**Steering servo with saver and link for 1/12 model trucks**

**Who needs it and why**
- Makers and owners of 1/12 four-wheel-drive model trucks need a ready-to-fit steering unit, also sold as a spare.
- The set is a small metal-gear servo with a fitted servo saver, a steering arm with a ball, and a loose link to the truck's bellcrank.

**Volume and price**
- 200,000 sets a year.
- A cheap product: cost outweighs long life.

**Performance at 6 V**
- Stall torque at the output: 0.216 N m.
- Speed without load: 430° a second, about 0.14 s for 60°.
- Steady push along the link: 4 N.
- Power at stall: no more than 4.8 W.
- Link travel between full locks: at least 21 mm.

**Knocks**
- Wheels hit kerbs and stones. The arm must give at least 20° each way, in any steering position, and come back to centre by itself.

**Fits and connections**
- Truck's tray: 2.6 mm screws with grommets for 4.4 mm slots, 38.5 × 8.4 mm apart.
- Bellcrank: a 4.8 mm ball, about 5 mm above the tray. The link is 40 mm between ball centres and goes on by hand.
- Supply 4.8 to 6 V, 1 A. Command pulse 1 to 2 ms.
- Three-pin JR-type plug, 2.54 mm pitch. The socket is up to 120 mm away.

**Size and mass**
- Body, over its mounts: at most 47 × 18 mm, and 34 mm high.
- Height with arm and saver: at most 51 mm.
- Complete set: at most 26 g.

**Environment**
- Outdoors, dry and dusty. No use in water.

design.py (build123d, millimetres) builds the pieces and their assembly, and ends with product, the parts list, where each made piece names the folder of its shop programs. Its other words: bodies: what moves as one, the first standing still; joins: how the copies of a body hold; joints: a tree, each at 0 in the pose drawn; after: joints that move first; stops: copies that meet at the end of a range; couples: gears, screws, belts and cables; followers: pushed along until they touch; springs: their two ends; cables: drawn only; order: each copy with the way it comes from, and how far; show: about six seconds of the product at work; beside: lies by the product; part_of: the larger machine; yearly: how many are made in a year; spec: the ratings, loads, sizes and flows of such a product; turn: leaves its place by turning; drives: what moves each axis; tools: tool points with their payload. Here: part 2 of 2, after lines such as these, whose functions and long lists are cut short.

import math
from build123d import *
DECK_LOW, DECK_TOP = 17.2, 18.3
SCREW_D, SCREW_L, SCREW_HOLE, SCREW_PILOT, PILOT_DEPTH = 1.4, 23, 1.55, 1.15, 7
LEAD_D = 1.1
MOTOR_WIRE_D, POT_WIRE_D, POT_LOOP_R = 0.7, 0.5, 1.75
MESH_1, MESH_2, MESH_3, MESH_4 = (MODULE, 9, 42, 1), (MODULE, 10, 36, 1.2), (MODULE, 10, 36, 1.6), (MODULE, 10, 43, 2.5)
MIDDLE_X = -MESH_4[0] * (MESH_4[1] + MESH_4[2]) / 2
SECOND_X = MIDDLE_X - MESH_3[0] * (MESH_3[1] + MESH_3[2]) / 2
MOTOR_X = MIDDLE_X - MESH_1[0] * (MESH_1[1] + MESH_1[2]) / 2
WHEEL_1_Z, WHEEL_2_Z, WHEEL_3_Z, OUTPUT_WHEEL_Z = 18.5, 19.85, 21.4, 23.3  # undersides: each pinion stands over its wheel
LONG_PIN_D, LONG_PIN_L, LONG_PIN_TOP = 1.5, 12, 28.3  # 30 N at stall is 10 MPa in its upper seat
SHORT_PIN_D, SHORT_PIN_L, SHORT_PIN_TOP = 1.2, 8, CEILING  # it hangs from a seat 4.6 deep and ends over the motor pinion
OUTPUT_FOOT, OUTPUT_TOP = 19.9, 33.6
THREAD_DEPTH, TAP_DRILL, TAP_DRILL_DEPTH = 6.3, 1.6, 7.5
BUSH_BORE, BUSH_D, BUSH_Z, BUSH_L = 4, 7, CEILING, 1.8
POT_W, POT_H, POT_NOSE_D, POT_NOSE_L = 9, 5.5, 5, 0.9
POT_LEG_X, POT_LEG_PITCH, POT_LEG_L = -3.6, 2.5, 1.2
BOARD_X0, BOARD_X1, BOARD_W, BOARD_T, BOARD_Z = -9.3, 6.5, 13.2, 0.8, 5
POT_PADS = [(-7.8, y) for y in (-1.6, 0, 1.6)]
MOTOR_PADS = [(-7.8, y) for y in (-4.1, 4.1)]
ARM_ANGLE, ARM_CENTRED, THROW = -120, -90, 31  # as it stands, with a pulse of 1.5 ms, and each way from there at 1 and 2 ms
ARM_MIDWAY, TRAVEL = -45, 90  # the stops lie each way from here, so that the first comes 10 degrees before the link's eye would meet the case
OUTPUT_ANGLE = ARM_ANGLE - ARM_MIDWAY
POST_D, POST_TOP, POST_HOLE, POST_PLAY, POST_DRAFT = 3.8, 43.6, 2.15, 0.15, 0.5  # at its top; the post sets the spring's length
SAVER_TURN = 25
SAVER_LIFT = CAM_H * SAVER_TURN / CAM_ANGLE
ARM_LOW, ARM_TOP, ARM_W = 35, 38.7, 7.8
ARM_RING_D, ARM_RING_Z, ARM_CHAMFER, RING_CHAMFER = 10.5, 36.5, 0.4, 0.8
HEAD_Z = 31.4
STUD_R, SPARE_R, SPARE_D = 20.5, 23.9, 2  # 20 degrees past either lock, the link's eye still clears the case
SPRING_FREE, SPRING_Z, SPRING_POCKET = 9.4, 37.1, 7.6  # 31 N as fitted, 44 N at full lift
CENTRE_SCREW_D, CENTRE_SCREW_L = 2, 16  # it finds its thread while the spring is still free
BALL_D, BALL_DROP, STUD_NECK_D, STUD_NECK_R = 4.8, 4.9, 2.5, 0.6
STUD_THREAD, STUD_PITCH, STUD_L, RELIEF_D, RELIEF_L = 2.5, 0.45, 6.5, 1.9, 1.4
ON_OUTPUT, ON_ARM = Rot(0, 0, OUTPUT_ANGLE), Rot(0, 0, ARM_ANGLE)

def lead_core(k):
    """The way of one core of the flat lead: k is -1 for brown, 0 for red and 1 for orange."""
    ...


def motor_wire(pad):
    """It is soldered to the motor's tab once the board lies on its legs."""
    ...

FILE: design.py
def pot_wire(k):
    """18 long and folded under the potentiometer, so that the board can be stood aside for soldering."""
    x, y = POT_PADS[k + 1]
    leg, high = k * POT_LEG_PITCH, DECK_LOW - POT_H - POT_LEG_L / 2
    low = high - 2 * POT_LOOP_R
    way = [
        ((POT_LEG_X + 0.15, leg, high), (1, 0, 0)),
        ((0, leg, high), (1, 0, 0)),
        ((POT_LOOP_R, leg, high - POT_LOOP_R), (0, 0, -1)),
        ((0, leg, low), (-1, 0, 0)),
        ((x + low - BOARD_Z - BOARD_T, y, low), (-1, 0, 0)),
        ((x, y, BOARD_Z + BOARD_T), (0, 0, -1)),
    ]
    return [["frame", list(point), list(heading)] for point, heading in way]


UP, DOWN = [0, 0, 1], [0, 0, -1]
STALL_TORQUE = 0.216
MOTOR_NAME = "brushed DC motor N20, 6 V 0.8 A at stall, 19000 rpm, 1.4 mN m"
POT_NAME = "servo feedback potentiometer 5k, 9 mm, flatted plastic shaft"
PLUG_NAME = "JR servo plug, 3 sockets at 2.54 mm, 3 A, crimped on its lead"
BALL_AT = list((ON_ARM * Pos(STUD_R, 0, HEAD_Z - BALL_DROP)).position)
CENTRED = ARM_CENTRED - ARM_ANGLE
OUTPUT_RANGE = [-TRAVEL - OUTPUT_ANGLE, TRAVEL - OUTPUT_ANGLE]
CASE_SCREWS = [f"Case screw-{k}" for k in (1, 2, 3, 4)]
CONTACTS = [f"Plug contact-{k}" for k in (1, 2, 3)]

product = {
    "name": "Mini metal-gear steering servo with saver and link",
    "yearly": 200000,
    "pieces": {
        "Middle case": {"folder": "middle_case", "material": "ABS", "finish": "#1c1d20 plastic"},
        "Top cover": {"folder": "top_cover", "material": "ABS", "finish": "#1c1d20 plastic"},
        "Bottom cover": {"folder": "bottom_cover", "material": "ABS", "finish": "#1c1d20 plastic"},
        "Case screw": {"bought": f"TAPPING {SCREW_D}x{SCREW_L}", "finish": "blackened steel"},
        "Cable collar": {"folder": "cable_collar", "material": "rubber NBR", "finish": "black rubber"},
        "Motor": {"bought": MOTOR_NAME, "material": "steel", "finish": "zinc steel", "grams": 5.6},
        "Motor shaft": {"bought": MOTOR_NAME, "material": "steel", "finish": "steel", "grams": 0.1},
        "Motor pinion": {"folder": "motor_pinion", "material": "brass C360", "finish": "brass"},
        # both pins are hardened and ground, as ISO 8734, in the sizes of ISO 2338
        "Long pin": {"bought": f"ISO2338 {LONG_PIN_D}x{LONG_PIN_L}"},
        "Short pin": {"bought": f"ISO2338 {SHORT_PIN_D}x{SHORT_PIN_L}"},
        "First wheel": {"folder": "first_wheel", "material": "brass C360", "finish": "brass"},
        "First pinion": {"folder": "first_pinion", "material": "free-cutting steel 11SMnPb30", "finish": "steel"},
        "Second wheel": {"folder": "second_wheel", "material": "brass C360", "finish": "brass"},
        "Second pinion": {"folder": "second_pinion", "material": "free-cutting steel 11SMnPb30", "finish": "steel"},
        "Third wheel": {"folder": "third_wheel", "material": "brass C360", "finish": "brass"},
        "Third pinion": {"folder": "third_pinion", "material": "free-cutting steel 11SMnPb30", "finish": "steel"},
        "Output wheel": {"folder": "output_wheel", "material": "brass C360", "finish": "brass"},
        "Output shaft": {"folder": "output_shaft", "material": "case-hardening steel 16MnCr5", "finish": "steel",
                         "threads": [{"male": False, "d": CENTRE_SCREW_D, "pitch": 0.4, "from": [0, 0, OUTPUT_TOP], "to": [0, 0, OUTPUT_TOP - THREAD_DEPTH]}]},
        "Output bush": {"folder": "output_bush", "material": "sintered bronze", "finish": "bronze"},
        "Potentiometer": {"bought": POT_NAME, "material": "PBT", "finish": "green plastic", "grams": 0.7},
        "Potentiometer shaft": {"bought": POT_NAME, "material": "acetal (POM)", "finish": "black plastic", "grams": 0.06},
        "Control board": {"folder": "control_board", "material": "FR4", "finish": "green"},
        "Saver hub": {"folder": "saver_hub", "material": "PA6-GF30", "finish": "#26282b plastic"},
        "Saver arm": {"folder": "saver_arm", "material": "PA6", "finish": "#2b2e32 plastic",
                      "threads": [{"male": False, "d": STUD_THREAD, "pitch": STUD_PITCH, "from": [STUD_R, 0, HEAD_Z], "to": [STUD_R, 0, ARM_TOP]}]},
        "Saver spring": {"folder": "saver_spring", "material": "spring steel", "finish": "steel"},
        "Spring washer": {"folder": "spring_washer", "material": "steel DC01", "finish": "nickel"},
        "Centre screw": {"bought": f"ISO7045 M{CENTRE_SCREW_D}x{CENTRE_SCREW_L}", "finish": "nickel"},
        "Ball stud": {"folder": "ball_stud", "material": "free-cutting steel 11SMnPb30", "finish": "nickel",
                      "threads": [{"male": True, "d": STUD_THREAD, "pitch": STUD_PITCH, "from": [0, 0, 0], "to": [0, 0, -STUD_L]}]},
        "Link": {"folder": "link", "material": "PA6", "finish": "#2b2e32 plastic"},
        "Plug": {"bought": PLUG_NAME, "material": "PBT", "finish": "black plastic", "grams": 0.25},
        "Plug contact": {"bought": PLUG_NAME, "material": "brass", "finish": "nickel", "grams": 0.08},
    },
    "bodies": {
        "frame": ["Middle case-1"],
        "rotor": ["Motor shaft-1", "Motor pinion-1"],
        "first gear": ["First wheel-1", "First pinion-1"],
        "second gear": ["Second wheel-1", "Second pinion-1"],
        "third gear": ["Third wheel-1", "Third pinion-1"],
        "output": ["Output shaft-1", "Output wheel-1", "Potentiometer shaft-1", "Saver hub-1", "Saver spring-1", "Spring washer-1", "Centre screw-1"],
        "arm": ["Saver arm-1", "Ball stud-1"],
    },
    "joins": [
        ["Motor pinion-1", "Motor shaft-1", "press"],
        ["First wheel-1", "First pinion-1", "press"],
        ["Second wheel-1", "Second pinion-1", "press"],
        ["Third wheel-1", "Third pinion-1", "press"],
        ["Output wheel-1", "Output shaft-1", "press"],
        ["Potentiometer shaft-1", "Output shaft-1", "press"],
        ["Long pin-1", "Top cover-1", "press"],
        ["Short pin-1", "Top cover-1", "glue"],
        ["Output bush-1", "Top cover-1", "press"],
        ["Motor-1", "Middle case-1", "glue"],
        ["Potentiometer-1", "Middle case-1", "snap"],
        # glued to its ribs where the output shaft has centred it, so that its body can't turn and takes no side load
        ["Potentiometer-1", "Middle case-1", "glue"],
        # a drop of threadlocker on each, which lets go under the driver
        ["Centre screw-1", "Output shaft-1", "glue"],
        ["Ball stud-1", "Saver arm-1", "glue"],
    ],
    "joints": [
        {"name": "output", "type": "hinge", "on": "frame", "moves": "output", "at": [0, 0, BUSH_Z + BUSH_L / 2], "axis": UP, "range": OUTPUT_RANGE},
        {"name": "third gear", "type": "hinge", "on": "frame", "moves": "third gear", "at": [MIDDLE_X, 0, WHEEL_3_Z + MESH_3[3]], "axis": UP},
        {"name": "second gear", "type": "hinge", "on": "frame", "moves": "second gear", "at": [SECOND_X, 0, WHEEL_2_Z + MESH_2[3]], "axis": UP},
        {"name": "first gear", "type": "hinge", "on": "frame", "moves": "first gear", "at": [MIDDLE_X, 0, WHEEL_1_Z + MESH_1[3]], "axis": UP},
        {"name": "rotor", "type": "hinge", "on": "frame", "moves": "rotor", "at": [MOTOR_X, 0, DECK_LOW], "axis": UP},
        # the saver has its whole turn with the steering centred; at full lock toward the motor, the case ends it sooner
        {"name": "saver", "type": "turn-slide", "on": "output", "moves": "arm", "at": [0, 0, ARM_RING_Z], "axis": UP,
         "range": {"turn": [-SAVER_TURN, SAVER_TURN], "slide": [0, SAVER_LIFT]}, "after": {"output": CENTRED}},
    ],
    "stops": [
        {"joint": "output", "at": OUTPUT_RANGE[0], "between": ["Output shaft-1", "Top cover-1"]},
        {"joint": "output", "at": OUTPUT_RANGE[1], "between": ["Output shaft-1", "Top cover-1"]},
        # the washer ends the lift, and the cam's flanks then end the turn
        {"joint": "saver.slide", "at": SAVER_LIFT, "between": ["Saver arm-1", "Spring washer-1"]},
        {"joint": "saver.turn", "at": -SAVER_TURN, "between": ["Saver arm-1", "Saver hub-1"]},
        {"joint": "saver.turn", "at": SAVER_TURN, "between": ["Saver arm-1", "Saver hub-1"]},
    ],
    "couples": [
        {"follows": "third gear", "drive": "output", "ratio": -MESH_4[2] / MESH_4[1], "between": ["Third pinion-1", "Output wheel-1"]},
        {"follows": "second gear", "drive": "third gear", "ratio": -MESH_3[2] / MESH_3[1], "between": ["Second pinion-1", "Third wheel-1"]},
        {"follows": "first gear", "drive": "second gear", "ratio": -MESH_2[2] / MESH_2[1], "between": ["First pinion-1", "Second wheel-1"]},
        {"follows": "rotor", "drive": "first gear", "ratio": -MESH_1[2] / MESH_1[1], "between": ["Motor pinion-1", "First wheel-1"]},
    ],
    "followers": [{"joint": "saver.slide", "between": ["Saver arm-1", "Saver hub-1"], "toward": -1}],
    "springs": [{"copy": "Saver spring-1", "from": ["arm", [0, 0, SPRING_Z]], "to": ["output", [0, 0, POST_TOP]]}],
    # 1.4 mN m x 260 x 0.6 at stall, a third of it for good; 19000 rpm / 260 without load
    # the saver begins to give at about 0.18 N m, so a stall opens it part of the way, and it reaches its stop at about 0.25 N m
    "drives": [{"joint": "output", "by": ["Motor-1", "Motor shaft-1"], "rated": STALL_TORQUE / 3, "peak": STALL_TORQUE, "speed": 430, "brake": False}],
    "tools": [{"on": "Ball stud-1", "at": BALL_AT, "payload_kg": 0.4}],
    # Supply: 4.8 to 6 V, 1 A, from the receiver through the plug and the red and brown cores to J1 of the board.
    # Logic rail: 3.3 V, 5 mA, from the regulator U2, for the controller U1, the bridge's gates and the potentiometer.
    # Motor: 0.8 A at stall, from the bridge Q1 to Q4 (AO3401A and AO3400A, 4 A) through J2 and two wires.
    # Heat: 0.7 W at the steady load leaves through the case. U1 must cut a stall (4.8 W) after two seconds
    # Reversal: U1 must short the motor until the output turns at less than 44 degrees a second, and only then reverse it
    # Potentiometer: 3.3 V, wiper and ground on three wires from J3, read by U1.
    # Command: a pulse of 1 to 2 ms on the orange core, to U1. There is no brake or stop button; the truck's switch cuts the supply.
    # End points: U1 must take any shorter or longer pulse as full lock, so that the dog stays off its lugs. At the final test it creeps
    # onto the nearer lug, and stores that reading of the potentiometer and the tester's 1.5 ms in its EEPROM
    "cables": [
        *[{"d": LEAD_D, "finish": finish, "through": lead_core(k)} for k, finish in ((-1, "#5a3226 plastic"), (0, "#e8401c plastic"), (1, "#f79a2a plastic"))],
        *[{"d": MOTOR_WIRE_D, "finish": finish, "through": motor_wire(pad)} for pad, finish in zip(MOTOR_PADS, ("black plastic", "red plastic"))],
        *[{"d": POT_WIRE_D, "finish": finish, "through": pot_wire(k)} for k, finish in ((-1, "red plastic"), (0, "white plastic"), (1, "black plastic"))],
    ],
    # The servo is built upside down in its top cover, so that every piece comes from one side.
    # Pins, teeth and both bearings of the output get 0.15 g of synthetic gear grease as they go in; the saver's cam stays dry.
    "order": [
        {"put": ["Top cover-1"]},
        {"put": ["Output bush-1"], "from": DOWN, "travel": 14},
        {"put": ["Long pin-1", "Short pin-1"], "from": DOWN, "travel": 14},
        {"group": "output gear", "steps": [{"put": ["Output shaft-1"]}, {"put": ["Output wheel-1"], "from": DOWN, "travel": 8}]},
        {"put": ["@output gear"], "from": DOWN, "travel": 20},
        {"group": "third gear", "steps": [{"put": ["Third pinion-1"]}, {"put": ["Third wheel-1"], "from": DOWN, "travel": 4}]},
        {"put": ["@third gear"], "from": DOWN, "travel": 12},
        {"group": "second gear", "steps": [{"put": ["Second pinion-1"]}, {"put": ["Second wheel-1"], "from": DOWN, "travel": 4}]},
        {"put": ["@second gear"], "from": DOWN, "travel": 12},
        {"group": "first gear", "steps": [{"put": ["First pinion-1"]}, {"put": ["First wheel-1"], "from": DOWN, "travel": 4}]},
        {"put": ["@first gear"], "from": DOWN, "travel": 12},
        {"put": ["Middle case-1"], "from": DOWN, "travel": 12},
        {"group": "motor", "steps": [{"put": ["Motor-1", "Motor shaft-1"]}, {"put": ["Motor pinion-1"], "from": UP, "travel": 4}]},
        {"put": ["@motor"], "from": DOWN, "travel": 20},
        {"put": ["Potentiometer-1", "Potentiometer shaft-1"], "from": DOWN, "travel": 20},  # with both shafts midway between their stops
        {"put": ["Cable collar-1"], "from": DOWN, "travel": 12},  # with the lead threaded through it
        {"put": ["Control board-1"], "from": DOWN, "travel": 10},
        {"put": ["Bottom cover-1"], "from": DOWN, "travel": 12},
        {"put": CASE_SCREWS, "from": DOWN, "travel": 26},
        {"put": ["Saver hub-1"], "from": UP, "travel": 8},  # with the end points stored, and the servo centred under power
        {"group": "arm", "steps": [{"put": ["Saver arm-1"]}, {"put": ["Ball stud-1"], "from": DOWN, "travel": 8}]},
        {"put": ["@arm"], "from": UP, "travel": 22},
        {"put": ["Saver spring-1"], "from": UP, "travel": 10},
        {"put": ["Spring washer-1"], "from": UP, "travel": 5},
        {"put": ["Centre screw-1"], "from": UP, "travel": 18},
        {"put": ["Plug-1", *CONTACTS], "from": UP, "travel": 10},
        {"put": ["Link-1"], "from": UP, "travel": 10},
    ],
    "show": [
        {"move": {"output": CENTRED + THROW}, "seconds": 1.2},
        {"move": {"output": CENTRED - THROW}, "seconds": 1.4},
        {"move": {"output": CENTRED}, "seconds": 0.8},
        {"move": {"saver.turn": SAVER_TURN}, "seconds": 0.6},
        {"move": {"saver.turn": -SAVER_TURN}, "seconds": 0.9},
        {"move": {"saver.turn": 0}, "seconds": 0.4},
        {"move": {"output": 0}, "seconds": 0.7},
    ],
    "beside": ["Link-1"],
    "part_of": "steering of a 1/12 scale model truck",
    "spec": {"grams": 27.4, "volts": 6, "watts": 4.8, "loads": [
        {"joint": "output", "newton_metres": STALL_TORQUE},
        {"on": "Ball stud-1", "newtons": round(1000 * STALL_TORQUE / STUD_R, 1), "way": list((ON_ARM * Pos(0, 1, 0)).position), "at": BALL_AT},
    ]},
}
